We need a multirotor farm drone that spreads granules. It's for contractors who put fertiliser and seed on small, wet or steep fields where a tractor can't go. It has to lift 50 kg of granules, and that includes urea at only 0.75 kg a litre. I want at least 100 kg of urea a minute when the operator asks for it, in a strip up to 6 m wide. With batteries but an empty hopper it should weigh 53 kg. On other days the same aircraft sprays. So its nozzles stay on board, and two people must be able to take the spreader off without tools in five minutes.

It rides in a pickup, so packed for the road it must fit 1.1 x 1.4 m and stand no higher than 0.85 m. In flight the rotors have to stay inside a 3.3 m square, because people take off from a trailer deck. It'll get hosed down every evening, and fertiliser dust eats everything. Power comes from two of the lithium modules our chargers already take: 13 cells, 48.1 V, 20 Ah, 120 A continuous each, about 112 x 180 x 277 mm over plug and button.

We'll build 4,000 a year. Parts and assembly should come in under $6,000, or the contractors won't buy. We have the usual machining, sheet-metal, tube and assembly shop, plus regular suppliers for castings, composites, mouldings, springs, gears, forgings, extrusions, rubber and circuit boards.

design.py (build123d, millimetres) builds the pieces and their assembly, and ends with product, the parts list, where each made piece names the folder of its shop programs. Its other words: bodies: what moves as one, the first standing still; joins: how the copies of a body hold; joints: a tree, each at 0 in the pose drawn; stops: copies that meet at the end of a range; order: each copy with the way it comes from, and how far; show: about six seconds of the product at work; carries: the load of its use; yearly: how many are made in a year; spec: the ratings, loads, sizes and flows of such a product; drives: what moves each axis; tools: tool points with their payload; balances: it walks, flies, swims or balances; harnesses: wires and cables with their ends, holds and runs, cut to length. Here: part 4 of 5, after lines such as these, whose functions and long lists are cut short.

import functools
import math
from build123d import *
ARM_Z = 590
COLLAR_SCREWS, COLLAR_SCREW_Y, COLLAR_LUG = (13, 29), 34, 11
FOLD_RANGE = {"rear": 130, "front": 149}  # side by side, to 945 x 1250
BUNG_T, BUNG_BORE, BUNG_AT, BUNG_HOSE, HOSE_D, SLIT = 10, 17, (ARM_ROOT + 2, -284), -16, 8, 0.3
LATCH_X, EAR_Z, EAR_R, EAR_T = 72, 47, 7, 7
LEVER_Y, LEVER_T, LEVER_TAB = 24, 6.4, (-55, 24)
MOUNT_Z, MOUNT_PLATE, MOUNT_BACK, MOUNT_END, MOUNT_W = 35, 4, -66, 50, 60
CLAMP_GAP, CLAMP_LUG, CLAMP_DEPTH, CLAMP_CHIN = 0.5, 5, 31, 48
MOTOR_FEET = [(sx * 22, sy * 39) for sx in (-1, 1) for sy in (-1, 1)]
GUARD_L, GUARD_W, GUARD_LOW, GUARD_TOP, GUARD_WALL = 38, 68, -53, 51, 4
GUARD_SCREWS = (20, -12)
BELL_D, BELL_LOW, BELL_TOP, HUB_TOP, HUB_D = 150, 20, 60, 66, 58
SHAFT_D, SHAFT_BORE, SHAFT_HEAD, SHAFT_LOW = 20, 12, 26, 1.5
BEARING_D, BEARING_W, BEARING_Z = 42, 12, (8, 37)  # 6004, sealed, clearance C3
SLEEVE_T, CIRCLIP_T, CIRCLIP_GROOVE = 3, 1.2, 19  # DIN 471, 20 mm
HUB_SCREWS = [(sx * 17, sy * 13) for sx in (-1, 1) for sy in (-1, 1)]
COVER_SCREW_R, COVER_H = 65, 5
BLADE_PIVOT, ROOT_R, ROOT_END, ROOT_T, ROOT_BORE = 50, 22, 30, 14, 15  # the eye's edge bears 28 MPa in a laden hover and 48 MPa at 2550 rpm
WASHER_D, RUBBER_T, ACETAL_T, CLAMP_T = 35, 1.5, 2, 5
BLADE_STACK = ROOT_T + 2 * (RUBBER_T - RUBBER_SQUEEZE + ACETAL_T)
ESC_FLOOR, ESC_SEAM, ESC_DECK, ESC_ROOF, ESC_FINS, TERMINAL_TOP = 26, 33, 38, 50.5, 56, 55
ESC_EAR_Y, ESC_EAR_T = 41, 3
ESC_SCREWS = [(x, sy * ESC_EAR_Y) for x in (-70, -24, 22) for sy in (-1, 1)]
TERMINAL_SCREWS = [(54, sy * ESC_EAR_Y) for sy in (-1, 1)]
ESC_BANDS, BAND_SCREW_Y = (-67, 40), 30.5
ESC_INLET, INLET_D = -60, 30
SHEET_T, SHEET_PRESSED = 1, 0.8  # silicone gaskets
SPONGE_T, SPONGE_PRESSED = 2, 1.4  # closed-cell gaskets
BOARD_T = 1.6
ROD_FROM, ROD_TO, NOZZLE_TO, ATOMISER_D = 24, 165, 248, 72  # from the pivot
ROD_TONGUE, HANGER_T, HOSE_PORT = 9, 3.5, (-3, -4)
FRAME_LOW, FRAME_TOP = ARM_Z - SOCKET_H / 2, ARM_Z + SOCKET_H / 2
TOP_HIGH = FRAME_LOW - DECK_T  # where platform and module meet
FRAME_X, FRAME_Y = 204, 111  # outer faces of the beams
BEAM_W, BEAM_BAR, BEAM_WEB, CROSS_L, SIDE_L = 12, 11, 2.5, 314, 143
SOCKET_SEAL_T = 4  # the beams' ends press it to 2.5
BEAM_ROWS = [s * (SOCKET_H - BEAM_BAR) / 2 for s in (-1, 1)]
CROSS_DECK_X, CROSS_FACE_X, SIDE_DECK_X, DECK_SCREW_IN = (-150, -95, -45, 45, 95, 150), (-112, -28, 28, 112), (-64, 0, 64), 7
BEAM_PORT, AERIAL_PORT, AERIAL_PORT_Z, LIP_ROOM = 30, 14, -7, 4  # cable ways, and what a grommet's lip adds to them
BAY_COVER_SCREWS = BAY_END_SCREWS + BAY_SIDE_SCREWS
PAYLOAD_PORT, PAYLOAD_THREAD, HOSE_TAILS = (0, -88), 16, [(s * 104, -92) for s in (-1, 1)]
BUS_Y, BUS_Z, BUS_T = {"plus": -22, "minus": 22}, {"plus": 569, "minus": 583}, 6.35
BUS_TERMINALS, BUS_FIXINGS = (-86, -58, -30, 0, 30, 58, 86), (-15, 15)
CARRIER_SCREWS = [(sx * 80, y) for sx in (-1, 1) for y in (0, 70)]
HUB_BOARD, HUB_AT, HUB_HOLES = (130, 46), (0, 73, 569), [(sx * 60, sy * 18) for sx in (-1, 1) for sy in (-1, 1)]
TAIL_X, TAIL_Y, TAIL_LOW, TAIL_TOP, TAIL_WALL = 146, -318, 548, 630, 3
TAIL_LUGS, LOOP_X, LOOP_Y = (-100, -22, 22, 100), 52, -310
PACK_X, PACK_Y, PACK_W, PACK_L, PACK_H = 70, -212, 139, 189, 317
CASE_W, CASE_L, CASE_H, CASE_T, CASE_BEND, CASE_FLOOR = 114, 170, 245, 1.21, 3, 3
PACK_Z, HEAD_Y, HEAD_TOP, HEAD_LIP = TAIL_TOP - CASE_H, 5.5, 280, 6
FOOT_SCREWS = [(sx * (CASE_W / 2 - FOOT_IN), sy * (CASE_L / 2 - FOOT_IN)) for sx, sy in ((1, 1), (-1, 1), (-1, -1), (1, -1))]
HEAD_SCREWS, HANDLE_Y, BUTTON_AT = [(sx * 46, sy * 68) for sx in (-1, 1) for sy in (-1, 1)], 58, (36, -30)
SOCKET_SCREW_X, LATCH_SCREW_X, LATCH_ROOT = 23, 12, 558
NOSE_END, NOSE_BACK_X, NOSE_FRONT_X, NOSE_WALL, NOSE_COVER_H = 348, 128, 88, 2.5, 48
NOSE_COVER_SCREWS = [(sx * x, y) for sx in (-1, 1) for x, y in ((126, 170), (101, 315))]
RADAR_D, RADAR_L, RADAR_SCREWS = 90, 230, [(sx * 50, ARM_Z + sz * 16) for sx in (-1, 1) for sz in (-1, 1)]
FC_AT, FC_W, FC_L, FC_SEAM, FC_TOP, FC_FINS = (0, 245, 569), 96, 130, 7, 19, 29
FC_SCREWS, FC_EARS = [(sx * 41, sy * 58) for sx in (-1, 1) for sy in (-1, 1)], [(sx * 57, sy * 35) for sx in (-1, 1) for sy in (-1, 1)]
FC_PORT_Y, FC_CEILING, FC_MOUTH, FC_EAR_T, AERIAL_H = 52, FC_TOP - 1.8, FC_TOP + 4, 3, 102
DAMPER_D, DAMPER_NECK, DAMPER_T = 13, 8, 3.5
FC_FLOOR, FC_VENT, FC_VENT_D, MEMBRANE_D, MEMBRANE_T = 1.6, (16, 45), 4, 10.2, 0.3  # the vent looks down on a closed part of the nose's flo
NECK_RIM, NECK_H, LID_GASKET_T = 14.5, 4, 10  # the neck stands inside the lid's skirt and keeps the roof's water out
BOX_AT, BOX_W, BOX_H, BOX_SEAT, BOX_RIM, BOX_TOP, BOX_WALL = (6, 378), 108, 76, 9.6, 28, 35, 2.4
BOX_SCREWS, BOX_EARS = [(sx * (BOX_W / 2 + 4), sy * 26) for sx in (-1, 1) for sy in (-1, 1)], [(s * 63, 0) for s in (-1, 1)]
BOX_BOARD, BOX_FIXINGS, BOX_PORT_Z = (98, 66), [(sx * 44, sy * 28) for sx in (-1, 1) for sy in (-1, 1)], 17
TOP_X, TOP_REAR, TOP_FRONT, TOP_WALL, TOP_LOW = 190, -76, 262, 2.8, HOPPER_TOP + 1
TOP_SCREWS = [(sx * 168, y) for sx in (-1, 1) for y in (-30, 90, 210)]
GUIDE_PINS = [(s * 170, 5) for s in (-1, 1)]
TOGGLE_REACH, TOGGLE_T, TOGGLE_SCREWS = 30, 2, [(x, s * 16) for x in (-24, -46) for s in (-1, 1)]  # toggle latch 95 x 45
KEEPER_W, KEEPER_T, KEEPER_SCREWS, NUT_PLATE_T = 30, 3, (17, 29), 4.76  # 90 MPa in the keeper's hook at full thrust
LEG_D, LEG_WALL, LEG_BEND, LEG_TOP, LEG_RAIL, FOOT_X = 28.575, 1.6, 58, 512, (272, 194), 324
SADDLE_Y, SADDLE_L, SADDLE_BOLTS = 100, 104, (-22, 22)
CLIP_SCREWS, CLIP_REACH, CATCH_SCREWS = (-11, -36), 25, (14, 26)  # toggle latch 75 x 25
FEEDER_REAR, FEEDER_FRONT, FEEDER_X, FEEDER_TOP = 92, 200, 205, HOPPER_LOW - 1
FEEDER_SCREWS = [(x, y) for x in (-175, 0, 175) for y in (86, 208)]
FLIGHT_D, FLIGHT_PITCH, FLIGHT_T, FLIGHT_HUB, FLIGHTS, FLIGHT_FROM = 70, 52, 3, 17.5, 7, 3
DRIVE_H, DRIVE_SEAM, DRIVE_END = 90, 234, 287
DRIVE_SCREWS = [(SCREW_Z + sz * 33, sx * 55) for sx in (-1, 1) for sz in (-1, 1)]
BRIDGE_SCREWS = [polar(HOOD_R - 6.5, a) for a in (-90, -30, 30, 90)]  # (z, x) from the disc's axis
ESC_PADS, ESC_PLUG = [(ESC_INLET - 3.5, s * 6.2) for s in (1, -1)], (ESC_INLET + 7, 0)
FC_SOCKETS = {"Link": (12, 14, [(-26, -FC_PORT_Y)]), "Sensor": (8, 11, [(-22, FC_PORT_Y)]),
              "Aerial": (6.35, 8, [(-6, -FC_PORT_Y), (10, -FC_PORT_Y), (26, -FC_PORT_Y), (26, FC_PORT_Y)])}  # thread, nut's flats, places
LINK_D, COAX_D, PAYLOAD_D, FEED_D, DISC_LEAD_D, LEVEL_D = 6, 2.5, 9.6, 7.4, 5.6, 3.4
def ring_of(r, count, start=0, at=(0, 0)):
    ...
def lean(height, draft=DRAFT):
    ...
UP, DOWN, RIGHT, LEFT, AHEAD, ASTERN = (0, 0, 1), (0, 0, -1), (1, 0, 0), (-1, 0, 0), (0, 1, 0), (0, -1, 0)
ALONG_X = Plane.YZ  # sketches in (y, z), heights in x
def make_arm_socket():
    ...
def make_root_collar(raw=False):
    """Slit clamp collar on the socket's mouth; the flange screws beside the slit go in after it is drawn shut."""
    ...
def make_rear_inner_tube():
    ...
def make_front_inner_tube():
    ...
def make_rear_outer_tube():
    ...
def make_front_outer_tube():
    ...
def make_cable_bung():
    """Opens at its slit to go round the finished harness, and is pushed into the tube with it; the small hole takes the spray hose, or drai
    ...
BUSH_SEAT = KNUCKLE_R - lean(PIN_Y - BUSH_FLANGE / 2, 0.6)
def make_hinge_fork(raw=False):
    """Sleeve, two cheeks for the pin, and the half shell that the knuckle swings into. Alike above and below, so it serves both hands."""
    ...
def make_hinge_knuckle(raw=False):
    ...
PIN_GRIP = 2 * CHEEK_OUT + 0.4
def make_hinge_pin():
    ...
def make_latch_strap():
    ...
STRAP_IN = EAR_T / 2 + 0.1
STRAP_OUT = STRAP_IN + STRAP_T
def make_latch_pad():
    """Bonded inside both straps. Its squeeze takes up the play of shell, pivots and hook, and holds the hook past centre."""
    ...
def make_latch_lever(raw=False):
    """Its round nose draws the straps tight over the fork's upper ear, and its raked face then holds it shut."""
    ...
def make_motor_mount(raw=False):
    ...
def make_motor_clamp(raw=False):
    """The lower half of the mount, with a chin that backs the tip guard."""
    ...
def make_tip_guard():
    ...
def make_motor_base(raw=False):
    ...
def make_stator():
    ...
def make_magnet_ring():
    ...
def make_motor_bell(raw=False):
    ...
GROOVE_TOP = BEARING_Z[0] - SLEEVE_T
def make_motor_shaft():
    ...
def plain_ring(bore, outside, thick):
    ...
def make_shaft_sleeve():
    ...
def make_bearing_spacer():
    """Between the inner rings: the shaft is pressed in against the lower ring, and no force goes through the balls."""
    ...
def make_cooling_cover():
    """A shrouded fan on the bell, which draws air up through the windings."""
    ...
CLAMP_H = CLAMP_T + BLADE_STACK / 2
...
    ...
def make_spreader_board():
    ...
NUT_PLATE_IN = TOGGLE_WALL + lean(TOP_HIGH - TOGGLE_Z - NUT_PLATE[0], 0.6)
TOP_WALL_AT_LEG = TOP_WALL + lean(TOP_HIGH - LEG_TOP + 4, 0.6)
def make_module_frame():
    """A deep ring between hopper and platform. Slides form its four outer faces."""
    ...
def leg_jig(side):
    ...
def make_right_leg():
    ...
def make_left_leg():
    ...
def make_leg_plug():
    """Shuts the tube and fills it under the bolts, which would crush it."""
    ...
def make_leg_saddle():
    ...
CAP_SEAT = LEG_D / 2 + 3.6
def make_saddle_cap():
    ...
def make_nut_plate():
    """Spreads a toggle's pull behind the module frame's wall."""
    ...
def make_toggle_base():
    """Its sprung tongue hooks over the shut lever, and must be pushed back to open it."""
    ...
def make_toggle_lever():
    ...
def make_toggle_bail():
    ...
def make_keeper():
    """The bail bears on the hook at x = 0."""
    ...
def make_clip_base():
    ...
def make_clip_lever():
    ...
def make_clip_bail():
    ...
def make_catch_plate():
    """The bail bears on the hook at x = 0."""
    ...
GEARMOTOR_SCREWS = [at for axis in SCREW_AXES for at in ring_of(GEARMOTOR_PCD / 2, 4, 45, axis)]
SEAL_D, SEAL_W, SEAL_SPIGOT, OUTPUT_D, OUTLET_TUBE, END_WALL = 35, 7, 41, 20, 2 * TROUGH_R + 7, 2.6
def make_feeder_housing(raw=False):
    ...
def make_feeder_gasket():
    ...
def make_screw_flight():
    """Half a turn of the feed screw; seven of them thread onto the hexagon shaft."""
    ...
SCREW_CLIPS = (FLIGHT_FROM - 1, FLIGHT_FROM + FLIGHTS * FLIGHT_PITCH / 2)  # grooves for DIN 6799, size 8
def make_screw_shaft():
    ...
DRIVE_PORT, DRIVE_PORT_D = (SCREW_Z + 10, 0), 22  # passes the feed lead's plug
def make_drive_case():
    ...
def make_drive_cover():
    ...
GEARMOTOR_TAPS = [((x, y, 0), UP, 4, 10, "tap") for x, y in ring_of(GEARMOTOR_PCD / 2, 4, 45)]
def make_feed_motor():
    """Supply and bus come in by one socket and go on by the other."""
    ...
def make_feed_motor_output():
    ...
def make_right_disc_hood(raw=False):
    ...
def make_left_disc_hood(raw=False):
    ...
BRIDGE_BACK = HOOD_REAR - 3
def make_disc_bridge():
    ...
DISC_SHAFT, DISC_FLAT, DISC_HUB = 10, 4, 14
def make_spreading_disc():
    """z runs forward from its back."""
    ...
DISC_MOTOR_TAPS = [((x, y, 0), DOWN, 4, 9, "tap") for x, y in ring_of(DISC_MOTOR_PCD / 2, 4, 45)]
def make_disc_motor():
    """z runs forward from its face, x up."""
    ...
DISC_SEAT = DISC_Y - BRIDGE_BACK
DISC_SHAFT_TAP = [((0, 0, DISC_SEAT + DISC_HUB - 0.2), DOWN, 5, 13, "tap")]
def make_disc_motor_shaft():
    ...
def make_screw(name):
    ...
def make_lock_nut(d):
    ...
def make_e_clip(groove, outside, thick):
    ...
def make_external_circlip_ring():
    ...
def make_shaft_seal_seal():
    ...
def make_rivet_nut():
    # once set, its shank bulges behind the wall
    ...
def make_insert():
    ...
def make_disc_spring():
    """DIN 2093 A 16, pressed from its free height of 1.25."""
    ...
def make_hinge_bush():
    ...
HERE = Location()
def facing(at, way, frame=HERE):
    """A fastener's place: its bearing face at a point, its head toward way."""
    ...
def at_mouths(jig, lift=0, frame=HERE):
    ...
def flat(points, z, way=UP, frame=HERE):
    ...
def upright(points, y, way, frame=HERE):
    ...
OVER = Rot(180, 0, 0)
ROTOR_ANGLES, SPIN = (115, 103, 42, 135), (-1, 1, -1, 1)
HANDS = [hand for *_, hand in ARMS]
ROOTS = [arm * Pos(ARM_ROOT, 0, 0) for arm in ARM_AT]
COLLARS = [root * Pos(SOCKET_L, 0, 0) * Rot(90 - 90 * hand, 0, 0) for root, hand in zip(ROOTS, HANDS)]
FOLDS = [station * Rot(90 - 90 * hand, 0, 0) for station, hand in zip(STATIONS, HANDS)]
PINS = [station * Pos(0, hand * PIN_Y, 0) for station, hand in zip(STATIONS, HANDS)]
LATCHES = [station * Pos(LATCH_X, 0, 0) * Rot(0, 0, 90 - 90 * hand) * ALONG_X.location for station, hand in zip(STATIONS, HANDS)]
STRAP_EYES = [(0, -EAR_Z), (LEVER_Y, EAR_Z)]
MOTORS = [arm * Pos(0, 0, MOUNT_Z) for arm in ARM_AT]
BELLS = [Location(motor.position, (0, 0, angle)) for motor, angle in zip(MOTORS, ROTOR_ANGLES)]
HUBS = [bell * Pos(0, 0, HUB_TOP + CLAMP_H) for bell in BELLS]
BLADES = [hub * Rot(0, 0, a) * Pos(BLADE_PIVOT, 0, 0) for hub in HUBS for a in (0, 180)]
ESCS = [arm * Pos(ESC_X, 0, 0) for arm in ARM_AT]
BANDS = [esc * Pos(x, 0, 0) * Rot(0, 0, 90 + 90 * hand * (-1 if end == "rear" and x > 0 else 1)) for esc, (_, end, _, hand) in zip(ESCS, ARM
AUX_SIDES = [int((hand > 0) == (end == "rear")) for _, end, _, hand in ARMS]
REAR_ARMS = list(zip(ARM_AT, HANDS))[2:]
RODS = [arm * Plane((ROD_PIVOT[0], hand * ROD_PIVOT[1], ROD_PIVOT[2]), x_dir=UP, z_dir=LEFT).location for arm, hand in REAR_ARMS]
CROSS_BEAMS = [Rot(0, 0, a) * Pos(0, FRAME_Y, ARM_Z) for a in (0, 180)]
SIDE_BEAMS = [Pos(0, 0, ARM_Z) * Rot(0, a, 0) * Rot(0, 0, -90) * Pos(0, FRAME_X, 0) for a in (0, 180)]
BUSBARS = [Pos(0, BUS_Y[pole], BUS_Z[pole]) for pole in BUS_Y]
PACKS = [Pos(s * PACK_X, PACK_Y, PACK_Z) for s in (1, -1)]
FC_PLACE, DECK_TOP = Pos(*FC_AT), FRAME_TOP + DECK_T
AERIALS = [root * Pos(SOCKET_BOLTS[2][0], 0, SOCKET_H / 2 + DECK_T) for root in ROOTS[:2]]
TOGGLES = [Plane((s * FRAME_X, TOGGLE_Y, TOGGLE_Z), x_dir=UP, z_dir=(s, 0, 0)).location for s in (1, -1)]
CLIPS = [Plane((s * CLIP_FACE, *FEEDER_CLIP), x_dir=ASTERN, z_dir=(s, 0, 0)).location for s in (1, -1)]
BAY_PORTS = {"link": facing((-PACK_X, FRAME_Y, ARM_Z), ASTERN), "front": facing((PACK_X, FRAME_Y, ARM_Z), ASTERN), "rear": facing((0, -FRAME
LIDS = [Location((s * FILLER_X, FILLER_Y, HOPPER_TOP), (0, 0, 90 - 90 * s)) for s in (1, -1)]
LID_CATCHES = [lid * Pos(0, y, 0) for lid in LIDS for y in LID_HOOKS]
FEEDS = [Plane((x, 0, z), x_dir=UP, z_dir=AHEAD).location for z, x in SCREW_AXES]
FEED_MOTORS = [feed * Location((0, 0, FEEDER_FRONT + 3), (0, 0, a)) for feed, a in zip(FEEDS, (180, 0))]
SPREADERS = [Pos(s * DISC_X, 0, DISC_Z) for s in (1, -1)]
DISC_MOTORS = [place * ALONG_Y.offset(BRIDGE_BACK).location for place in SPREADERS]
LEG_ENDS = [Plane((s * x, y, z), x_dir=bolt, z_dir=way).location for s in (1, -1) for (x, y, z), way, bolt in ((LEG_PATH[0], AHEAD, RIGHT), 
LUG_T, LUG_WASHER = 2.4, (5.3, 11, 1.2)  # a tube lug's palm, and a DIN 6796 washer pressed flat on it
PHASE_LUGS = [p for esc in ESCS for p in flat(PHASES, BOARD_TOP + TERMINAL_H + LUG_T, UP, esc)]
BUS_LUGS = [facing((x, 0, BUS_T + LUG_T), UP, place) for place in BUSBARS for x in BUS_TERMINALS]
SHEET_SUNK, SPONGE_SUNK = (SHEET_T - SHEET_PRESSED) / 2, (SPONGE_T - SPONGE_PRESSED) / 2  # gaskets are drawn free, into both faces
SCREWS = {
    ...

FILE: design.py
    "Motor screw": ("ISO4762 M5x16", [p for motor in MOTORS for p in flat(MOTOR_FEET, -MOUNT_PLATE, DOWN, motor)]),
    "Guard screw": ("TAPPING 4.2x13", [facing((MOUNT_END + GUARD_WALL + lean(GUARD_TOP - z, 0.5), 0, z), RIGHT, arm) for arm in ARM_AT for z in GUARD_SCREWS]),
    "Fan screw": ("ISO7380 M3x8", [p for bell in BELLS for p in flat(ring_of(COVER_SCREW_R, 4, 45), BELL_TOP + COVER_H, UP, bell)]),
    "Rotor screw": ("ISO4762 M6x45", [p for hub in HUBS for p in flat(HUB_SCREWS, CLAMP_H, UP, hub)]),
    "Blade bolt": ("ISO7380 M8x45", [facing((0, 0, -CLAMP_H), DOWN, place) for place in BLADES]),
    "Band screw": ("TAPPING 2.9x16", [facing((0, s * BAND_SCREW_Y, -CLAMP_GAP - BAND_LUG), DOWN, band) for band in BANDS for s in (-1, 1)]),
    "Controller screw": ("TAPPING 2.9x9.5", [p for esc in ESCS for p in flat(ESC_SCREWS, ESC_SEAM + ESC_EAR_T, UP, esc)]),
    "Terminal cover screw": ("TAPPING 2.9x16", [p for esc in ESCS for p in flat(TERMINAL_SCREWS, COVER_LOW + ESC_EAR_T + 0.5, UP, esc)]),
    "Phase screw": ("ISO7380 M5x10", [p * Pos(0, 0, LUG_WASHER[2]) for p in PHASE_LUGS]),
    "Hanger screw": ("TAPPING 4.2x9.5", [p for arm, hand in REAR_ARMS for p in flat(hanger_screws(hand), -CLAMP_DEPTH - HANGER_T, DOWN, arm)]),
    "Rod pivot screw": ("ISO7380 M8x30", [facing((0, CHEEK_GAP / 2 + 3.7, 0), AHEAD, rod) for rod in RODS]),
    "Rod screw": ("TAPPING 2.9x9.5", [p for rod in RODS for p in at_mouths(ROD_JIG, 3.3, rod)]),
    "Atomiser screw": ("ISO7380 M3x8", [rod * Pos(0, 0, NOZZLE_TO + 14.4) for rod in RODS]),
    "Bay cover screw": ("TAPPING 4.2x13", flat(BAY_COVER_SCREWS, DECK_TOP + SPONGE_PRESSED + 2.5)),
    "Carrier screw": ("TAPPING 4.2x13", flat(CARRIER_SCREWS, TOP_HIGH, DOWN)),
    "Busbar screw": ("TAPPING 4.2x13", [facing((x, 0, BUS_T), UP, bar) for bar in BUSBARS for x in BUS_FIXINGS]),
    "Terminal screw": ("ISO4762 M5x12", [p * Pos(0, 0, LUG_WASHER[2]) for p in BUS_LUGS]),
    "Hub board screw": ("TAPPING 2.9x9.5", flat(HUB_HOLES, BOARD_T, UP, Pos(*HUB_AT))),
    "Tail screw": ("ISO7380 M5x12", [facing((x, -FRAME_Y - TAIL_WALL - lean(ARM_Z + z + 3 - TAIL_LOW, 0.6), ARM_Z + z), ASTERN) for x in CROSS_FACE_X for z in BEAM_ROWS]),
    "Nose screw": ("ISO7380 M5x12", [facing((x, FRAME_Y + nose_wall(ARM_Z + z - 5), ARM_Z + z), AHEAD) for x in CROSS_FACE_X for z in BEAM_ROWS]),
    "Battery socket screw": ("ISO7380 M4x12", [facing((s * PACK_X + t * SOCKET_SCREW_X, BEAM_WEB - FRAME_Y, ARM_Z), AHEAD) for s in (1, -1) for t in (-1, 1)]),
    "Battery latch screw": ("TAPPING 4.2x13", [facing((s * PACK_X + t * LATCH_SCREW_X, TAIL_SKIRT_Y - 0.03, LATCH_ROOT), ASTERN) for s in (1, -1) for t in (-1, 1)]),
    "Loop aerial screw": ("TAPPING 2.9x13", flat([(s * (LOOP_X + 10), LOOP_Y - 1) for s in (-1, 1)], TAIL_TOP + 3)),
    "Shell screw": ("ISO7380 M3x6", [p for pack in PACKS for p in at_mouths(MODULE_TAPS[8:], CASE_T, pack)]),
    "Foot screw": ("ISO7380 M3x10", [p for pack in PACKS for p in flat(FOOT_SCREWS, 1.8, DOWN, pack)]),
    "Head screw": ("ISO7380 M4x16", [p for pack in PACKS for p in flat(HEAD_SCREWS, HEAD_TOP, UP, pack)]),
    "Handle screw": ("TAPPING 4.2x19", [facing((0, s * HANDLE_Y, HEAD_TOP - 2.6), DOWN, pack) for pack in PACKS for s in (-1, 1)]),
    "Nose cover screw": ("TAPPING 4.2x13", flat(NOSE_COVER_SCREWS, FRAME_TOP + 4.5)),
    "Radar screw": ("ISO7380 M4x12", [facing((x, NOSE_END - nose_wall(z - 5), z), ASTERN) for x, z in RADAR_SCREWS]),
    "Flight controller screw": ("ISO7380 M3x18", flat(FC_SCREWS, FC_TOP + 0.5, UP, FC_PLACE)),
    "Flight controller foot screw": ("TAPPING 4.2x19", flat(FC_EARS, FC_EAR_T + DAMPER_T, UP, FC_PLACE)),
    "Lid screw": ("TAPPING 2.9x9.5", [p for catch in LID_CATCHES for p in at_mouths(LID_CATCH_JIG, 0, catch)]),
    "Hopper screw": ("ISO7380 M5x16", flat(TOP_SCREWS, TOP_LOW + 3)),
    "Feeder screw": ("ISO4762 M5x16", flat(FEEDER_SCREWS, FEEDER_TOP - 3.5, DOWN)),
    "Leg bolt": ("ISO7380 M5x40", [p for s in (1, -1) for p in at_mouths(leg_jig(s)[:4])]),
    "Saddle bolt": ("ISO4762 M5x55", [facing((x, 0, CAP_SEAT), UP, saddle_place(s)) for s in (1, -1) for x in SADDLE_BOLTS]),
    "Hopper fitting screw": ("ISO7380 M5x12", [p * Pos(0, 0, 2.5 if k < 6 else CASE_T) for k, p in enumerate(FITTING_SCREWS)]),
    "Spreader hub screw": ("TAPPING 2.9x13", flat(BOX_SCREWS, BOX_SEAM + 3, UP, BOX_PLACE)),
    "Spreader board screw": ("TAPPING 2.9x9.5", flat(BOX_FIXINGS, BOX_SEAT + BOARD_T, UP, BOX_PLACE)),
    "Clip screw": ("ISO7380 M4x6", [clip * Pos(x, 0, 1.2) for clip in CLIPS for x in CLIP_SCREWS]),
    "Toggle screw": ("ISO7380 M5x12", [p for toggle in TOGGLES for p in flat(TOGGLE_SCREWS, TOGGLE_T, UP, toggle)]),
    "Keeper screw": ("ISO7380 M5x16", [toggle * Pos(TOGGLE_REACH + x, 0, KEEPER_T) for toggle in TOGGLES for x in KEEPER_SCREWS]),
    "Hood catch screw": ("ISO7380 M4x6", [clip * Pos(CLIP_REACH + x, 0, 1.5) for clip in CLIPS for x in CATCH_SCREWS]),
    "Feed motor screw": ("ISO7380 M4x12", [facing((x, FEEDER_FRONT - END_WALL - lean(FEEDER_TOP - z + 3, 0.6), z), ASTERN) for z, x in GEARMOTOR_SCREWS]),
    "Drive cover screw": ("TAPPING 4.2x16", upright(DRIVE_SCREWS, DRIVE_SEAM + 2.5, AHEAD)),
    "Bridge screw": ("TAPPING 4.2x16", [p for place in SPREADERS for p in upright(BRIDGE_SCREWS, BRIDGE_BACK, ASTERN, place)]),
    "Disc motor screw": ("ISO7380 M4x10", [p for motor in DISC_MOTORS for p in at_mouths(DISC_MOTOR_TAPS, 3, motor)]),
    "Disc screw": ("ISO7380 M5x12", [motor * Pos(0, 0, DISC_SEAT + DISC_HUB + 1.2) for motor in DISC_MOTORS]),
}
LOCK_NUTS = {
    "Socket nut": (5, flat(DECK_BOLTS, TOP_HIGH, DOWN)),
    "Collar nut": (5, [facing((x, COLLAR_SCREW_Y, 0.05 - COLLAR_LUG), DOWN, collar) for collar in COLLARS for x in COLLAR_SCREWS]),
    "Latch nut": (5, [p for latch in LATCHES for p in flat(STRAP_EYES, -STRAP_OUT, DOWN, latch)]),
    "Blade nut": (8, [place * Pos(0, 0, CLAMP_H) for place in BLADES]),
    "Rod pivot nut": (8, [facing((0, -CHEEK_GAP / 2 - 3.7, 0), ASTERN, rod) for rod in RODS]),
    "Keeper nut": (5, [p * Pos(0, 0, -KEEPER_T - BEAM_WEB) * OVER for p in SCREWS["Keeper screw"][1]]),
    "Leg nut": (5, [p * Pos(0, 0, -LEG_D - TOP_WALL_AT_LEG) * OVER for p in SCREWS["Leg bolt"][1]]),
}


def copies(piece, places):
    return [place * piece for place in places]


def screws(name):
    return copies(make_screw(SCREWS[name][0]), SCREWS[name][1])


def sockets(kind):
    return copies(make_board_socket(kind), flat(FC_SOCKETS[kind][2], 0, UP, FC_PLACE))


def socket_nuts(kind):
    thread, flats, places = FC_SOCKETS[kind]
    return copies(make_panel_nut(thread, flats, 2.5), flat(places, FC_TOP, UP, FC_PLACE))


def box_grommets(name):
    bore, hole, places = BOX_GROMMETS[name]
    return copies(make_grommet(bore, hole, BOX_WALL), [facing((x, s * (BOX_H / 2 - 0.15), BOX_PORT_Z), (0, -s, 0), BOX_PLACE) for x, s in places])


def nuts(name):
    return copies(make_lock_nut(LOCK_NUTS[name][0]), LOCK_NUTS[name][1])


if __name__ == "__main__":
    assembly = Compound(children=[
        Pos(0, 0, TOP_HIGH) * make_lower_deck(),  # Lower deck-1
        *copies(make_peg_cap(), flat(GUIDE_PINS, FRAME_LOW)),  # Peg cap
        Pos(0, 0, FRAME_TOP) * make_upper_deck(),  # Upper deck-1
        *copies(make_cross_beam(), CROSS_BEAMS),  # Cross beam
        *copies(make_side_beam(), SIDE_BEAMS),  # Side beam
        *copies(make_arm_socket(), ROOTS),  # Arm socket
        *copies(make_socket_seal(), [root * Pos(-SOCKET_SEAL_T, 0, 0) * ALONG_X.location for root in ROOTS]),  # Socket seal
        Pos(0, 0, DECK_TOP - SPONGE_SUNK) * make_bay_gasket(),  # Bay gasket-1
        Pos(0, 0, DECK_TOP + SPONGE_PRESSED) * make_bay_cover(),  # Bay cover-1
        HERE * make_busbar_carrier(),  # Busbar carrier-1
        *copies(make_busbar(), BUSBARS),  # Busbar
        Pos(*HUB_AT) * make_hub_board(),  # Hub board-1
        Pos(*PAYLOAD_PORT, TOP_HIGH) * make_payload_socket(),  # Payload socket-1
        Pos(*PAYLOAD_PORT, FRAME_LOW) * make_panel_nut(PAYLOAD_THREAD, 19, 3),  # Payload socket nut-1
        BAY_PORTS["link"] * make_grommet(LINK_D, BEAM_PORT, BEAM_WEB),  # Link grommet-1
        BAY_PORTS["front"] * make_grommet(COAX_D, BEAM_PORT, BEAM_WEB),  # Front aerial grommet-1
        BAY_PORTS["rear"] * make_grommet(COAX_D, AERIAL_PORT, BEAM_WEB),  # Rear aerial grommet-1
        *copies(make_hose_tail(), [Location((x, y, TOP_HIGH), (0, 0, 180 * (x < 0))) for x, y in HOSE_TAILS]),  # Hose tail
        *copies(make_root_collar(), COLLARS),  # Root collar
        *copies(make_front_inner_tube(), ARM_AT[:2]),  # Front inner tube
        *copies(make_rear_inner_tube(), ARM_AT[2:]),  # Rear inner tube
        *copies(make_front_outer_tube(), ARM_AT[:2]),  # Front outer tube
        *copies(make_rear_outer_tube(), ARM_AT[2:]),  # Rear outer tube
        *copies(make_cable_bung(), [arm * Pos(x, 0, 0) * ALONG_X.location for arm in ARM_AT for x in BUNG_AT]),  # Cable bung
        *copies(make_hinge_fork(), FOLDS),  # Hinge fork
        *copies(make_hinge_knuckle(), FOLDS),  # Hinge knuckle
        *copies(make_hinge_bush(), [pin * side * Pos(0, 0, BUSH_SEAT) for pin in PINS for side in (HERE, OVER)]),  # Hinge bush
        *copies(make_hinge_pin(), [pin * Pos(0, 0, PIN_GRIP / 2 - 0.08) for pin in PINS]),  # Hinge pin
        *copies(make_e_clip(7, 14, 0.9), [pin * Pos(0, 0, -PIN_GRIP / 2 - 1) for pin in PINS]),  # Pin clip
        *copies(make_latch_strap(), [latch * Pos(0, 0, z) for latch in LATCHES for z in (STRAP_IN, -STRAP_OUT)]),  # Latch strap
        *copies(make_latch_pad(), LATCHES),  # Latch pad
        *copies(make_latch_lever(), [latch * Pos(0, 0, LEVER_T / 2 - STRAP_IN) for latch in LATCHES]),  # Latch lever
        *copies(plain_ring(5.3, 10, 0.5), [latch * Pos(LEVER_Y, EAR_Z, STRAP_IN - 0.5) for latch in LATCHES]),  # Lever washer
        *copies(make_motor_mount(), ARM_AT),  # Motor mount
        *copies(make_motor_clamp(), ARM_AT),  # Motor clamp
        *copies(make_tip_guard(), ARM_AT),  # Tip guard
        *copies(make_motor_base(), MOTORS),  # Motor base
        *copies(make_stator(), MOTORS),  # Stator
        *copies(plain_ring(27.4, BEARING_D, BEARING_W), [motor * Pos(0, 0, z) for motor in MOTORS for z in BEARING_Z]),  # Bearing outer ring
        *copies(plain_ring(SHAFT_D, 27, BEARING_W), [motor * Pos(0, 0, z) for motor in MOTORS for z in BEARING_Z]),  # Bearing inner ring
        *copies(make_motor_bell(), BELLS),  # Motor bell
        *copies(make_magnet_ring(), BELLS),  # Magnet ring
        *copies(make_motor_shaft(), BELLS),  # Motor shaft
        *copies(make_shaft_sleeve(), [bell * Pos(0, 0, GROOVE_TOP) for bell in BELLS]),  # Shaft sleeve
        *copies(make_bearing_spacer(), [bell * Pos(0, 0, BEARING_Z[0] + BEARING_W) for bell in BELLS]),  # Bearing spacer
        *copies(make_external_circlip_ring(), [bell * Pos(0, 0, GROOVE_TOP - CIRCLIP_T - 0.05) for bell in BELLS]),  # Circlip
        *copies(make_cooling_cover(), [bell * Pos(0, 0, BELL_TOP) for bell in BELLS]),  # Cooling cover
        *copies(make_blade_clamp(), [hub * side * Pos(0, 0, -CLAMP_H) for hub in HUBS for side in (HERE, OVER)]),  # Blade clamp
        *copies(make_clockwise_blade(), BLADES[0:2] + BLADES[4:6]),  # Clockwise blade
        *copies(make_anticlockwise_blade(), BLADES[2:4] + BLADES[6:8]),  # Anticlockwise blade
        *copies(make_clockwise_blade_core(), BLADES[0:2] + BLADES[4:6]),  # Clockwise blade core
        *copies(make_anticlockwise_blade_core(), BLADES[2:4] + BLADES[6:8]),  # Anticlockwise blade core
        *copies(make_blade_bush(), [place * Pos(0, 0, -BLADE_STACK / 2) for place in BLADES]),  # Blade bush
        *copies(make_acetal_washer(), [place * side * Pos(0, 0, ROOT_T / 2) for place in BLADES for side in (OVER, HERE)]),  # Acetal washer
        *copies(make_rubber_washer(), [place * side * Pos(0, 0, ROOT_T / 2 + ACETAL_T) for place in BLADES for side in (OVER, HERE)]),  # Rubber washer
        *copies(make_controller_base(), ESCS),  # Controller base
        *copies(make_controller_band(), BANDS),  # Controller band
        *copies(make_grommet(*AUX_GROMMET), [esc * Pos(*AUX_PORTS[k], ESC_FLOOR) for esc, k in zip(ESCS, AUX_SIDES)]),  # Controller grommet
        *copies(make_grommet(*AUX_GROMMET, blind=True), [esc * Pos(*AUX_PORTS[1 - k], ESC_FLOOR) for esc, k in zip(ESCS, AUX_SIDES)]),  # Blind grommet
        *copies(make_inlet_seal(), [esc * Pos(ESC_INLET, 0, ESC_SEAM - SPONGE_T + SPONGE_SUNK) for esc in ESCS]),  # Inlet seal
        *copies(make_controller_gasket(), [esc * Pos(0, 0, ESC_SEAM - SPONGE_T + SPONGE_SUNK) for esc in ESCS]),  # Controller gasket
        *copies(make_controller_board(), [esc * Pos(0, 0, BOARD_TOP) * OVER for esc in ESCS]),  # Controller board
        *copies(make_power_socket(), [esc * Pos(x, -y, ESC_SEAM - SOCKET_DROP) for esc in ESCS for x, y in ESC_PADS]),  # Power socket
        *copies(make_phase_terminal(), [esc * Pos(x, y, BOARD_TOP) for esc in ESCS for x, y in PHASES]),  # Phase terminal
        *copies(plain_ring(*LUG_WASHER), PHASE_LUGS + BUS_LUGS),  # Lug washer
        *copies(make_terminal_gasket(), [esc * Pos(0, 0, ESC_DECK - SHEET_SUNK) for esc in ESCS]),  # Terminal gasket
        *copies(make_lead_seal(), [esc * Pos(LEAD_SEAL_X, 0, 0) * ALONG_X.location for esc in ESCS]),  # Lead seal
        *copies(make_gap_pad(), ESCS),  # Gap pad
        *copies(make_controller_case(), ESCS),  # Controller case
        *copies(make_terminal_cover(), ESCS),  # Terminal cover
        *copies(make_spare_plug(), BANDS[1:4:2]),  # Spare plug
        ARM_AT[2] * make_left_rod_hanger(),  # Left rod hanger-1
        ARM_AT[3] * make_right_rod_hanger(),  # Right rod hanger-1
        *copies(make_hose_coupling(), [arm * Pos(HOSE_PORT[0], hand * HOSE_PORT[1], -CLAMP_DEPTH - HANGER_T) for arm, hand in REAR_ARMS]),  # Hose coupling
        *copies(make_rod_head(), RODS),  # Rod head
        *copies(make_disc_spring(), [facing((0, s * (ROD_TONGUE / 2 + 0.05), 0), (0, s, 0), rod) for rod in RODS for s in (-1, 1)]),  # Rod spring
        *copies(make_spray_rod(), RODS),  # Spray rod
        *copies(make_atomiser_motor(), RODS),  # Atomiser motor
        *copies(make_atomiser_shaft(), RODS),  # Atomiser shaft
        *copies(make_atomiser_disc(), RODS),  # Atomiser disc
        *copies(make_nozzle_fitting(), [facing((NOZZLE_INLET[0], -hand * NOZZLE_INLET[1], NOZZLE_TO - 10), DOWN, rod) for rod, hand in zip(RODS, HANDS[2:])]),  # Nozzle fitting
        HERE * make_tail_frame(),  # Tail frame-1
        Pos(0, LOOP_Y - 1, TAIL_TOP) * make_loop_aerial(),  # Loop aerial-1
        *copies(make_battery_latch(), [Pos(s * PACK_X, 0, 0) for s in (1, -1)]),  # Battery latch
        *copies(make_battery_socket(), [Pos(s * PACK_X, 0, 0) for s in (1, -1)]),  # Battery socket
        *copies(make_cell_module(), PACKS),  # Cell module
        *copies(make_battery_shell(), [pack * Rot(0, 0, a) for pack in PACKS for a in (0, 180)]),  # Battery shell

        *copies(make_battery_floor(), [pack * Pos(0, 0, CASE_FLOOR) for pack in PACKS]),  # Battery floor
        *copies(make_battery_foot(), [pack * Location((x, y, 0), (0, 0, 90 * k)) for pack in PACKS for k, (x, y) in enumerate(FOOT_SCREWS)]),  # Battery foot
        *copies(make_battery_head(), PACKS),  # Battery head
        *copies(make_battery_handle(), [pack * Pos(0, 0, HEAD_TOP) for pack in PACKS]),  # Battery handle
        HERE * make_nose_frame(),  # Nose frame-1
        Pos(0, 0, FRAME_TOP + 2) * make_nose_cover(),  # Nose cover-1
        FC_PLACE * make_flight_controller_base(),  # Flight controller base-1
        FC_PLACE * Pos(*FC_VENT, FC_FLOOR) * make_vent_membrane(),  # Vent membrane-1
        FC_PLACE * Pos(0, 0, FC_SEAM) * make_flight_controller_board(),  # Flight controller board-1
        FC_PLACE * Pos(0, 0, FC_SEAM - SHEET_T + SHEET_SUNK) * make_flight_controller_gasket(),  # Flight controller gasket-1
        FC_PLACE * make_flight_controller_case(),  # Flight controller case-1
        *copies(plain_ring(3.1, 7, 0.5), flat(FC_SCREWS, FC_TOP, UP, FC_PLACE)),  # Sealing washer
        *copies(make_damper(), flat(FC_EARS, 0, UP, FC_PLACE)),  # Damper
        *sockets("Link"),  # Link socket
        *socket_nuts("Link"),  # Link socket nut
        *sockets("Sensor"),  # Sensor socket
        *socket_nuts("Sensor"),  # Sensor socket nut
        *sockets("Aerial"),  # Aerial socket
        *socket_nuts("Aerial"),  # Aerial socket nut
        HERE * make_sensor_module(),  # Sensor module-1
        *copies(make_rtk_aerial(), AERIALS),  # RTK aerial
        HERE * make_hopper(),  # Hopper-1
        *copies(make_rivet_nut(), RIVET_NUTS),  # Rivet nut
        *copies(make_lid(), LIDS),  # Lid
        *copies(make_lid_gasket(), [lid * Pos(0, 0, (NECK_H + LID_CEILING - LID_GASKET_T) / 2) for lid in LIDS]),  # Lid gasket
        *copies(make_lid_catch(), LID_CATCHES),  # Lid catch
        PLATE_PLACE * make_rating_plate(),  # Rating plate-1
        LEVEL_PLACE * make_level_sensor(),  # Level sensor-1
        BAR_PLACE * make_junction_bar(),  # Junction bar-1
        BOX_PLACE * make_spreader_hub_base(),  # Spreader hub base-1
        BOX_PLACE * Pos(0, 0, BOX_SEAT) * make_spreader_board(),  # Spreader board-1
        BOX_PLACE * Pos(0, 0, BOX_RIM - SPONGE_SUNK) * make_spreader_hub_gasket(),  # Spreader hub gasket-1
        *box_grommets("Payload grommet"),  # Payload grommet
        *box_grommets("Level grommet"),  # Level grommet
        *box_grommets("Feed grommet"),  # Feed grommet
        *box_grommets("Disc grommet"),  # Disc grommet
        BOX_PLACE * make_spreader_hub_cover(),  # Spreader hub cover-1
        HERE * make_module_frame(),  # Module frame-1
        HERE * make_right_leg(),  # Right leg-1
        HERE * make_left_leg(),  # Left leg-1
        *copies(make_leg_saddle(), [saddle_place(s) for s in (1, -1)]),  # Leg saddle
        *copies(make_saddle_cap(), [saddle_place(s) for s in (1, -1)]),  # Saddle cap
        *copies(make_leg_plug(), LEG_ENDS),  # Leg plug
        *copies(make_insert(), [clip * Pos(x, 0) for clip in CLIPS for x in CLIP_SCREWS]),  # Clip insert
        *copies(make_insert(), [clip * Pos(CLIP_REACH + x, 0) for clip in CLIPS for x in CATCH_SCREWS]),  # Catch insert
        *copies(make_nut_plate(), [toggle * Pos(0, 0, -NUT_PLATE_IN - NUT_PLATE_T) for toggle in TOGGLES]),  # Nut plate
        *copies(make_toggle_base(), TOGGLES),  # Toggle base
        *copies(make_toggle_lever(), TOGGLES),  # Toggle lever
        *copies(make_toggle_bail(), TOGGLES),  # Toggle bail
        *copies(make_keeper(), [toggle * Pos(TOGGLE_REACH, 0, 0) for toggle in TOGGLES]),  # Keeper
        *copies(make_clip_base(), CLIPS),  # Clip base
        *copies(make_clip_lever(), CLIPS),  # Clip lever
        *copies(make_clip_bail(), CLIPS),  # Clip bail
        *copies(make_catch_plate(), [clip * Pos(CLIP_REACH, 0, 0) for clip in CLIPS]),  # Catch plate
        HERE * make_feeder_housing(),  # Feeder housing-1
        Pos(0, 0, FEEDER_TOP) * make_feeder_gasket(),  # Feeder gasket-1
        HERE * make_drive_case(),  # Drive case-1
        facing((DRIVE_PORT[1], FEEDER_FRONT, DRIVE_PORT[0]), AHEAD) * make_grommet(FEED_D, DRIVE_PORT_D, 3),  # Drive grommet-1
        HERE * make_drive_cover(),  # Drive cover-1
        *copies(make_shaft_seal_seal(), [feed * Pos(0, 0, FEEDER_FRONT - SEAL_W) for feed in FEEDS]),  # Shaft seal
        *copies(make_feed_motor(), FEED_MOTORS),  # Feed motor
        *copies(make_feed_motor_output(), [feed * Pos(0, 0, FEEDER_FRONT + 3) for feed in FEEDS]),  # Feed motor output
        *copies(make_screw_shaft(), FEEDS),  # Screw shaft
        *copies(make_screw_flight(), [feed * Location((0, 0, FLIGHT_FROM + k * FLIGHT_PITCH / 2), (0, 0, 180 * k)) for feed in FEEDS for k in range(FLIGHTS)]),  # Screw flight
        *copies(make_e_clip(8, 16, 1), [feed * Pos(0, 0, z) for feed in FEEDS for z in SCREW_CLIPS]),  # Flight clip
        SPREADERS[0] * make_right_disc_hood(),  # Right disc hood-1
        SPREADERS[1] * make_left_disc_hood(),  # Left disc hood-1
        *copies(make_disc_bridge(), SPREADERS),  # Disc bridge
        *copies(make_disc_motor(), DISC_MOTORS),  # Disc motor
        *copies(make_disc_motor_shaft(), DISC_MOTORS),  # Disc motor shaft
        *copies(make_spreading_disc(), [motor * Pos(0, 0, DISC_SEAT) for motor in DISC_MOTORS]),  # Spreading disc
        *copies(plain_ring(5.3, 15, 1.2), [motor * Pos(0, 0, DISC_SEAT + DISC_HUB) for motor in DISC_MOTORS]),  # Disc washer
        *screws("Socket bolt"),  # Socket bolt
        *screws("Lower deck screw"),  # Lower deck screw
        *screws("Upper deck screw"),  # Upper deck screw
        *screws("Collar screw"),  # Collar screw
        *screws("Collar clamp screw"),  # Collar clamp screw
        *screws("Root dog screw"),  # Root dog screw
        *screws("Fork dog screw"),  # Fork dog screw
        *screws("Knuckle dog screw"),  # Knuckle dog screw
        *screws("Latch screw"),  # Latch screw
        *screws("Mount screw"),  # Mount screw
        *screws("Motor screw"),  # Motor screw
        *screws("Guard screw"),  # Guard screw
        *screws("Fan screw"),  # Fan screw
        *screws("Rotor screw"),  # Rotor screw
        *screws("Blade bolt"),  # Blade bolt
        *screws("Band screw"),  # Band screw
        *screws("Controller screw"),  # Controller screw
        *screws("Terminal cover screw"),  # Terminal cover screw
        *screws("Phase screw"),  # Phase screw
        *screws("Hanger screw"),  # Hanger screw
        *screws("Rod pivot screw"),  # Rod pivot screw
        *screws("Rod screw"),  # Rod screw
        *screws("Atomiser screw"),  # Atomiser screw
        *screws("Bay cover screw"),  # Bay cover screw
        *screws("Carrier screw"),  # Carrier screw
        *screws("Busbar screw"),  # Busbar screw
        *screws("Terminal screw"),  # Terminal screw
        *screws("Hub board screw"),  # Hub board screw
        *screws("Tail screw"),  # Tail screw
        *screws("Nose screw"),  # Nose screw
        *screws("Battery socket screw"),  # Battery socket screw
        *screws("Battery latch screw"),  # Battery latch screw
        *screws("Loop aerial screw"),  # Loop aerial screw
        *screws("Shell screw"),  # Shell screw
        *screws("Foot screw"),  # Foot screw
        *screws("Head screw"),  # Head screw
        *screws("Handle screw"),  # Handle screw
        *screws("Nose cover screw"),  # Nose cover screw
        *screws("Radar screw"),  # Radar screw
        *screws("Flight controller screw"),  # Flight controller screw
        *screws("Flight controller foot screw"),  # Flight controller foot screw
        *screws("Lid screw"),  # Lid screw
        *screws("Hopper screw"),  # Hopper screw
        *screws("Feeder screw"),  # Feeder screw
        *screws("Leg bolt"),  # Leg bolt
        *screws("Saddle bolt"),  # Saddle bolt
        *screws("Hopper fitting screw"),  # Hopper fitting screw
        *screws("Spreader hub screw"),  # Spreader hub screw
        *screws("Spreader board screw"),  # Spreader board screw
        *screws("Clip screw"),  # Clip screw
        *screws("Toggle screw"),  # Toggle screw
        *screws("Keeper screw"),  # Keeper screw
        *screws("Hood catch screw"),  # Hood catch screw
        *screws("Feed motor screw"),  # Feed motor screw
        *screws("Drive cover screw"),  # Drive cover screw
        *screws("Bridge screw"),  # Bridge screw
        *screws("Disc motor screw"),  # Disc motor screw
        *screws("Disc screw"),  # Disc screw
        *nuts("Socket nut"),  # Socket nut
        *nuts("Collar nut"),  # Collar nut
        *nuts("Latch nut"),  # Latch nut
        *nuts("Blade nut"),  # Blade nut
        *nuts("Rod pivot nut"),  # Rod pivot nut
        *nuts("Keeper nut"),  # Keeper nut
        *nuts("Leg nut"),  # Leg nut
    ])


# ---------------------------------------------------------------- pieces, bodies and joints

def of(name, index=0, count=1):
    """The copies of a piece that belong to one arm or side."""
    return [f"{name}-{index * count + k + 1}" for k in range(count)]


def one(name, index=0):
    return of(name, index)[0]


def every(name):
    return of(name, 0, len((SCREWS | LOCK_NUTS)[name][1]))


def each(index, **counts):
    return [copy for name, count in counts.items() for copy in of(name.replace("_", " "), index, count)]


def tapped(jig, male=False):
    pitch = {3: 0.5, 4: 0.7, 5: 0.8, 6.35: 0.706, 8: 1, 12: 1, 16: 1}
    return [{"male": male, "d": d, "pitch": pitch[d], "from": list(at), "to": list(Vector(at) + Vector(along) * depth)} for at, along, d, depth, _ in jig]


def unit(name, material, finish, grams, **more):
    return {"bought": name, "material": material, "finish": finish, "grams": grams} | more


BLACK, GREY, PAINT, ANODISED, RED = "#26282b plastic", "#4b4d50 plastic", "#2b2d31 paint", "#2b2d31 anodised", "#c8283c"
MADE = {
    ("aluminium 6061-T6", ANODISED): ["Lower deck", "Upper deck", "Latch strap", "Blade clamp", "Spray rod"],
    ("aluminium 6061-T6", PAINT): ["Right leg", "Left leg"],
    ("aluminium 6063-T6", ANODISED): ["Cross beam", "Side beam", "Arm socket"],
    ("aluminium 7075-T6", ANODISED): ["Front inner tube", "Rear inner tube", "Front outer tube", "Rear outer tube"],
    ("aluminium 5052-H32", "#b4b6b4 anodised"): ["Battery shell", "Battery floor"],
    ("aluminium 5052-H32", ANODISED): ["Rating plate"],
    ("aluminium A380", PAINT): ["Root collar", "Motor mount", "Motor clamp", "Motor base", "Motor bell", "Controller case", "Rod head"],
    ("aluminium A356", PAINT): ["Hinge fork", "Hinge knuckle"],
    ("aluminium A380", RED + " paint"): ["Latch lever"],
    ("aluminium A380", "aluminium"): ["Flight controller base", "Flight controller case"],
    ("stainless steel 303", "stainless steel"): ["Motor shaft", "Blade bush", "Screw shaft"],
    ("stainless steel 304", "stainless steel"): ["Nut plate"],
    ("bolt steel 23MnB4", "zinc steel"): ["Hinge pin"],
    ("brass C360", "brass"): ["Shaft sleeve", "Bearing spacer"],
    ("copper", "tin"): ["Busbar"],
    ("PA6-GF30", "#202124 plastic"): ["Clockwise blade", "Anticlockwise blade", "Clockwise blade core", "Anticlockwise blade core"],
    ("PA6-GF30", BLACK): ["Cooling cover", "Controller band", "Left rod hanger", "Right rod hanger", "Atomiser disc",
                          "Tail frame", "Battery handle", "Nose frame", "Module frame", "Leg saddle", "Saddle cap"],
    ("PA6-GF30 V0", BLACK): ["Controller base", "Terminal cover", "Busbar carrier"],
    ("PA6-GF30", GREY): ["Feeder housing", "Drive case", "Drive cover", "Right disc hood", "Left disc hood", "Disc bridge"],
    ("PA6", GREY): ["Spreading disc"],
    ("PA6", RED + " plastic"): ["Screw flight"],
    ("acetal (POM)", BLACK): ["Acetal washer", "Battery latch", "Leg plug", "Lid catch"],
    ("PC-ABS V0", BLACK): ["Bay cover", "Peg cap", "Battery head", "Spreader hub base", "Spreader hub cover"],
    ("PC-ABS", RED + " plastic"): ["Nose cover"],
    ("HDPE", "#e4dcc8 plastic"): ["Hopper"],
    ("PP", BLACK): ["Lid"],
    ("rubber EPDM", RED + " rubber"): ["Tip guard"],
    ("rubber EPDM", "black rubber"): ["Cable bung", "Latch pad", "Rubber washer", "Battery foot"],
    ("silicone", "black rubber"): ["Terminal gasket", "Lead seal", "Flight controller gasket"],
    # closed-cell EPDM sponge to ASTM D1056: 2A0 (under 14 kPa) for the lids, 2A2 (35 to 63 kPa) for the controller gaskets, and 2A1 (14 to 35 kPa) for the rest
    ("foam", "black rubber"): ["Controller gasket", "Feeder gasket", "Inlet seal", "Socket seal", "Bay gasket", "Spreader hub gasket", "Lid gasket"],
    ("FR4", "green plastic"): ["Controller board", "Hub board", "Flight controller board", "Spreader board"],  # conformally coated after test
}
ROTOR_MOTOR = "frameless outer-rotor motor 136 x 27, 36N42P, 65 rpm/V, 48 V 4000 W, 18 N m"
FEED_MOTOR = "sealed brushless planetary gear motor 62 mm, 30:1, 48 V 250 W, 480 rpm, 5 N m, with Hall sensors, CAN driver and two capped M12 power sockets"
DISC_MOTOR = "sealed brushless motor 66 mm, 48 V 170 W, 1600 rpm, 1 N m, with lip seal, CAN driver and M12 power socket"
ATOMISER = "sealed brushless atomiser motor 44 mm, 48 V 60 W, 16000 rpm, with driver"
CLIP = "toggle latch 75 x 25, wire bail, stainless, 1500 N"
TOGGLE = "toggle latch 95 x 45 with safety catch, 5 mm bail, stainless, 4000 N"
PIECES = {name: {"folder": name.lower().replace(" ", "_"), "material": material, "finish": finish} for (material, finish), names in MADE.items() for name in names} | {
    "Stator": unit(ROTOR_MOTOR, "electrical steel M270-35A", "#6b3f26 paint", 1150),
    "Magnet ring": unit(ROTOR_MOTOR, "steel", "#3a3e46 paint", 560),
    "Bearing outer ring": {"bought": "BEARING 6004"},
    "Bearing inner ring": {"bought": "BEARING 6004"},
    "Circlip": unit("shaft circlip DIN 471 20 x 1.2, groove 19 x 1.3", "spring steel", "blackened spring steel", 1.308),
    "Hinge bush": unit("flanged plain bush 8 x 10 x 9.5, flange 15, steel-backed PTFE", "steel", "zinc steel", 2.5),
    "Pin clip": {"bought": "DIN6799 7"},
    "Flight clip": {"bought": "DIN6799 8"},
    "Lever washer": {"bought": "DIN137 M5"},
    "Rod spring": unit("disc spring DIN 2093 A, 16 x 8.2 x 0.9, 1000 N", "spring steel 51CrV4", "phosphated, dark grey", 1.05),
    "Clip insert": {"bought": "INSERT M4x4"},
    "Catch insert": {"bought": "INSERT M4x4"},
    "Drive grommet": unit("split grommet 22 x 3 for a 7.4 mm cable", "rubber EPDM", "black rubber", 3),
    **{name: unit(f"sealing grommet {hole} x 2.5 for a {bore} mm cable, IP67", "rubber EPDM", "black rubber", round(hole / 15, 1)) for name, (bore, hole, _) in BOX_GROMMETS.items()},
    "Disc washer": unit("large washer M5, ISO 7093, stainless", "stainless steel 304", "stainless steel", 1.4),
    "Rivet nut": unit("blind rivet nut M5, flat head, sheet 3-5.5, stainless", "stainless steel 304", "stainless steel", 2, threads=tapped([((0, 0, 1), DOWN, 5, 13, "tap")])),
    "Link grommet": unit("membrane grommet 30 x 2.5 for a 6 mm cable, IP67", "rubber EPDM", "black rubber", 5),
    "Front aerial grommet": unit("membrane grommet 30 x 2.5 for a 2.5 mm cable, IP67", "rubber EPDM", "black rubber", 5),
    "Rear aerial grommet": unit("membrane grommet 14 x 2.5 for a 2.5 mm cable, IP67", "rubber EPDM", "black rubber", 1.3),
    "Payload socket": unit("panel socket M17, 6 poles 14 A, IP67, with O-ring", "brass C360", "nickel", 24, threads=tapped([((0, 0, 0), UP, PAYLOAD_THREAD, PAYLOAD_BACK, "")], True)),
    "Payload socket nut": unit("panel nut M16 x 1", "brass C360", "nickel", 3, threads=tapped([((0, 0, 0), UP, PAYLOAD_THREAD, 3, "fine tap")])),
    "Hose tail": unit("PU hose 10 x 7, 250 long", "TPU", "#c9b48c plastic", 12),
    "Hose coupling": unit("bulkhead push-in coupling for 8 mm hose, M12 x 1", "brass C360", "nickel", 12,
                     threads=[{"male": True, "d": 12, "pitch": 1, "from": [0, 0, 0], "to": [0, 0, HANGER_T]}]),
    "Nozzle fitting": unit("plastic hose union 8 mm, M8 x 1", "PP", "#e4dcc8 plastic", 5, threads=[{"male": True, "d": 8, "pitch": 1, "from": [0, 0, 0], "to": [0, 0, -7]}]),
    "Spare plug": unit("rubber dust boot for a 3-pin plug", "rubber EPDM", "black rubber", 5),
    "Phase terminal": unit("surface-mount screw terminal M5, 100 A", "brass C360", "tin", 3, threads=tapped([((0, 0, TERMINAL_H), DOWN, 5, TERMINAL_H, "tap")])),
    "Gap pad": unit("tacky thermal pad 32 x 65 x 1, insulating, 8 W/m K", "silicone", "grey rubber", 6),
    "Power socket": unit("bullet socket 6 mm, gold-plated, closed end, 120 A", "brass C360", "brass", 3),
    "Lug washer": unit("conical spring washer DIN 6796, M5", "spring steel", "zinc steel", 0.7),
    "Controller grommet": unit("sealing grommet 4 x 7 x 2", "rubber EPDM", "black rubber", 0.4),
    "Blind grommet": unit("blind grommet 7 x 2", "rubber EPDM", "black rubber", 0.4),
    "Atomiser motor": unit(ATOMISER, "aluminium", PAINT, 170, threads=tapped(NOZZLE_TAPS)),
    "Atomiser shaft": unit(ATOMISER, "stainless steel 304", "stainless steel", 7.5, threads=tapped(ATOMISER_TAP)),
    "Cell module": unit("lithium-polymer module 13S, 48.1 V 20 Ah 120 A, with protection board, thermistors, fuse, switch and blade plug", "PC-ABS", BLACK, 6000, threads=tapped(MODULE_TAPS)),
    "Battery socket": unit("blade battery connector 60 V 200 A, with sealing boot and leads", "PA6-GF30", BLACK, 70,
                           threads=tapped([((s * SOCKET_SCREW_X, 0.3 - TAIL_FACE, ARM_Z), ASTERN, 4, 9, "tap") for s in (-1, 1)])),
    "Loop aerial": unit("4G bridge aerial with coax lead", "ABS", BLACK, 25),
    "RTK aerial": unit("RTK and Wi-Fi mast aerial with coax leads", "ABS", BLACK, 60),
    "Sensor module": unit("sensor module 24 V 15 W: 24 GHz obstacle radar, terrain radar, lamp, and camera with H.264 stream on RS-485", "PC-ABS", BLACK, 520, threads=tapped(RADAR_TAPS)),
    "Damper": unit("silicone gel grommet damper 13 x 10, neck 8, 3.5 N/mm, with flanged steel sleeve", "silicone", "grey rubber", 2),
    "Vent membrane": unit("self-adhesive vent 10.2 x 0.3, open over 5.5, IP67: an ePTFE film on a polyester carrier, which bears the adhesive ring", "PET", "white plastic", 0.03),
    "Sealing washer": unit("nylon sealing washer M3", "PA6", "#e4dcc8 plastic", 0.02),
    **{f"{kind} socket": unit(f"{name}, for board and panel, IP67, with O-ring", "brass C360", "nickel", grams, threads=tapped([((0, 0, FC_CEILING), UP, FC_SOCKETS[kind][0], FC_MOUTH - FC_CEILING, "")], True))
       for kind, name, grams in (("Link", "M12 socket, 12 poles", 11), ("Sensor", "M8 socket, 8 poles", 6), ("Aerial", "SMA jack", 4))},
    **{f"{kind} socket nut": unit(f"panel nut {name}", "brass C360", "nickel", grams, threads=tapped([((0, 0, 0), UP, FC_SOCKETS[kind][0], 2.5, "")]))
       for kind, name, grams in (("Link", "M12 x 1", 1.2), ("Sensor", "M8 x 1", 1.1), ("Aerial", "1/4-36", 0.5))},
    "Level sensor": unit("Doppler level sensor 5 V 0.3 W, sealed", "ABS", BLACK, 25),
    "Junction bar": unit("sealed three-way feed-through connector bar, 4 poles 60 V 20 A each, with moulded leads", "PA6-GF30", BLACK, 45),
    "Toggle base": unit(TOGGLE, "stainless steel 304", "stainless steel", 42),
    "Toggle lever": unit(TOGGLE, "stainless steel 304", "stainless steel", 40),
    "Toggle bail": unit(TOGGLE, "stainless steel 304", "stainless steel", 23),
    "Keeper": unit("catch plate for toggle latch 95, 30 x 3, stainless", "stainless steel 304", "stainless steel", 36),
    "Clip base": unit(CLIP, "stainless steel 304", "stainless steel", 9),
    "Clip lever": unit(CLIP, "stainless steel 304", "stainless steel", 12),
    "Clip bail": unit(CLIP, "stainless steel 304", "stainless steel", 6),
    "Catch plate": unit("catch plate for toggle latch 75, 13 wide, stainless", "stainless steel 304", "stainless steel", 6),
    "Shaft seal": unit("rotary shaft seal 20 x 35 x 7, type AS, nbr", "rubber", "black rubber", 10),
    "Feed motor": unit(FEED_MOTOR, "aluminium", PAINT, 430, threads=tapped(GEARMOTOR_TAPS)),
    "Feed motor output": unit(FEED_MOTOR, "stainless steel 304", "stainless steel", 70),
    "Disc motor": unit(DISC_MOTOR, "aluminium", "#55585e paint", 340, threads=tapped(DISC_MOTOR_TAPS)),
    "Disc motor shaft": unit(DISC_MOTOR, "stainless steel 304", "stainless steel", 42, threads=tapped(DISC_SHAFT_TAP)),
} | {name: {"bought": size, "material": "stainless steel 304", "finish": "stainless steel"} for name, (size, _) in SCREWS.items()} | {
    name: {"bought": f"ISO7040 M{d}", "material": "stainless steel 304", "finish": "stainless steel"} for name, (d, _) in LOCK_NUTS.items()}

INNER_TUBES = of("Front inner tube", 0, 2) + of("Rear inner tube", 0, 2)
OUTER_TUBES = of("Front outer tube", 0, 2) + of("Rear outer tube", 0, 2)
HANGERS, HOODS = ["Left rod hanger-1", "Right rod hanger-1"], ["Right disc hood-1", "Left disc hood-1"]
LEVER_OPEN, STRAP_OPEN, STRAP_RANGE, BLADE_RANGE, BLADE_FOLDED = 35, 150, 249, 102, 92
STRAP_DRAWN = -0.35  # into the pad, as the hook's nose passes the ear
PARK_ASIDE = {"front": -22, "rear": 10}  # folded blades point along the arm, turned a little away from its neighbour


def parked(i, turns=0):
    name, end, angle, hand = ARMS[i]
    return {f"{name} rotor": 360 * turns + SPIN[i] * (angle + 90 + hand * PARK_ASIDE[end] - ROTOR_ANGLES[i]) % 360}


def blades_folded(i):
    return {f"{ARMS[i][0]} blade 1": BLADE_FOLDED, f"{ARMS[i][0]} blade 2": -BLADE_FOLDED}


def ready_to_fold(i):
    """The front arm of a side folds first, and the rear one comes to lie against it."""
    name, end, *_ = ARMS[i]
    first = {} if end == "front" else ready_to_fold(3 - i) | {f"{ARMS[3 - i][0]} fold": FOLD_RANGE["front"]}
    return parked(i) | blades_folded(i) | parked(3 - i) | blades_folded(3 - i) | first | {f"{name} lever": LEVER_OPEN, f"{name} strap": STRAP_OPEN}


bodies, joints, joins, stops, drives = {"frame": []}, [], [], [], []


def hinge(name, on, moves, place, axis=UP, **more):
    joints.append({"name": name, "type": "hinge", "on": on, "moves": moves, "at": spot(place), "axis": heading(place, *axis)} | more)


for i, (name, end, _, hand) in enumerate(ARMS):
    arm, rotor, strap, lever = (f"{name} {link}" for link in ("arm", "rotor", "strap", "lever"))
    bodies[arm] = [OUTER_TUBES[i], one("Cable bung", 2 * i + 1), *each(i, Hinge_knuckle=1, Knuckle_dog_screw=1, Hinge_bush=2, Motor_mount=1, Motor_clamp=1, Mount_screw=6, Tip_guard=1, Guard_screw=2, Motor_base=1, Motor_screw=4,
                                         Stator=1, Bearing_outer_ring=2, Controller_base=1, Controller_band=2, Band_screw=4, Controller_board=1, Phase_terminal=3, Phase_screw=3, Gap_pad=1,
                                         Controller_grommet=1, Blind_grommet=1, Inlet_seal=1, Controller_gasket=1, Power_socket=2, Lug_washer=3, Terminal_gasket=1, Lead_seal=1,
                                         Controller_case=1, Controller_screw=6, Terminal_cover=1, Terminal_cover_screw=2)]
    bodies[strap] = each(i, Latch_strap=2, Latch_pad=1, Latch_screw=2, Latch_nut=2, Lever_washer=1)
    bodies[lever] = of("Latch lever", i)
    bodies[rotor] = each(i, Motor_bell=1, Magnet_ring=1, Motor_shaft=1, Bearing_inner_ring=2, Bearing_spacer=1, Shaft_sleeve=1, Circlip=1, Cooling_cover=1, Fan_screw=4, Blade_clamp=2, Rotor_screw=4,
                         Blade_bush=2, Blade_bolt=2, Blade_nut=2, Acetal_washer=4, Rubber_washer=4)
    hinge(strap, "frame", strap, LATCHES[i] * Pos(*STRAP_EYES[0]), DOWN, range=[STRAP_DRAWN, STRAP_RANGE], after={lever: LEVER_OPEN}, holds_by=[one("Latch lever", i), one("Hinge fork", i)])
    hinge(lever, strap, lever, LATCHES[i] * Pos(*STRAP_EYES[1]), DOWN, range=[0, LEVER_OPEN], after={strap: STRAP_DRAWN}, holds_by=[one("Latch lever", i), one("Hinge fork", i)])
    hinge(f"{name} fold", "frame", arm, PINS[i], (0, 0, hand), range=[0, FOLD_RANGE[end]], after=ready_to_fold(i), holds_by=[one("Latch pad", i), one("Hinge knuckle", i)])
    hinge(rotor, arm, rotor, MOTORS[i], (0, 0, SPIN[i]))
    stops.append({"joint": f"{name} fold", "at": 0, "between": [one("Hinge knuckle", i), one("Hinge fork", i)]})
    drives.append({"joint": rotor, "by": [one("Stator", i), one("Magnet ring", i)], "rated": 18, "peak": 32, "speed": 15300, "brake": False})
    for k in range(2):
        link = f"{name} blade {k + 1}"
        bodies[link] = [one(("Anticlockwise" if SPIN[i] > 0 else "Clockwise") + piece, i // 2 * 2 + k) for piece in (" blade", " blade core")]
        joins.append([*bodies[link], "overmould"])
        hinge(link, rotor, link, BLADES[2 * i + k], range=[-BLADE_RANGE, BLADE_RANGE], holds_by=[one("Acetal washer", 4 * i + 2 * k), bodies[link][0]])
    joins += [[INNER_TUBES[i], one("Root collar", i), "clamp"], [INNER_TUBES[i], one("Hinge fork", i), "glue"], [OUTER_TUBES[i], one("Hinge knuckle", i), "glue"],
              [one("Cable bung", 2 * i), INNER_TUBES[i], "press"], [one("Cable bung", 2 * i + 1), OUTER_TUBES[i], "press"], [one("Stator", i), one("Motor base", i), "glue"],
              [one("Magnet ring", i), one("Motor bell", i), "glue"], [one("Motor shaft", i), one("Motor bell", i), "press"], [one("Gap pad", i), one("Controller case", i), "glue"],
              [one("Circlip", i), one("Motor shaft", i), "snap"]]  # the tubes and the motor's parts are bonded with epoxy
    joins += [[copy, one(seat, i), how] for piece, count, seat, how in (("Hinge bush", 2, "Hinge knuckle", "press"), ("Bearing outer ring", 2, "Motor base", "press"),
              ("Bearing inner ring", 2, "Motor shaft", "press"), ("Phase terminal", 3, "Controller board", "solder"), ("Power socket", 2, "Controller board", "solder"),
              ("Inlet seal", 1, "Controller base", "glue")) for copy in of(piece, i, count)]
    joins += [[OUTER_TUBES[i], half, "clamp"] for half in each(i, Motor_clamp=1, Controller_band=2)]
    joins += [[one("Latch pad", i), copy, "glue"] for copy in of("Latch strap", i, 2)]
    if end == "front":
        bodies[arm] += of("Spare plug", i)
        joins.append([one("Spare plug", i), one("Controller band", 2 * i + 1), "press"])  # the boot is stretched over the horn and drawn so
    else:
        k, rod, atomiser = i - 2, f"{name} spray rod", f"{name} atomiser"
        bodies[arm] += [HANGERS[k], *each(k, Hanger_screw=3, Hose_coupling=1, Rod_pivot_screw=1, Rod_pivot_nut=1, Rod_spring=2)]
        bodies[rod] = each(k, Rod_head=1, Spray_rod=1, Rod_screw=2, Atomiser_motor=1, Nozzle_fitting=1)
        bodies[atomiser] = each(k, Atomiser_shaft=1, Atomiser_disc=1, Atomiser_screw=1)
        hinge(rod, arm, rod, RODS[k], ASTERN, range=[0, 90], holds_by=[one("Rod spring", 2 * k), one("Rod head", k)])
        joins.append([one("Spray rod", k), one("Rod head", k), "glue"])
        hinge(atomiser, rod, atomiser, RODS[k] * Pos(0, 0, NOZZLE_TO))
        drives.append({"joint": atomiser, "by": each(k, Atomiser_motor=1, Atomiser_shaft=1), "rated": 0.035, "peak": 0.08, "speed": 96000, "brake": False})
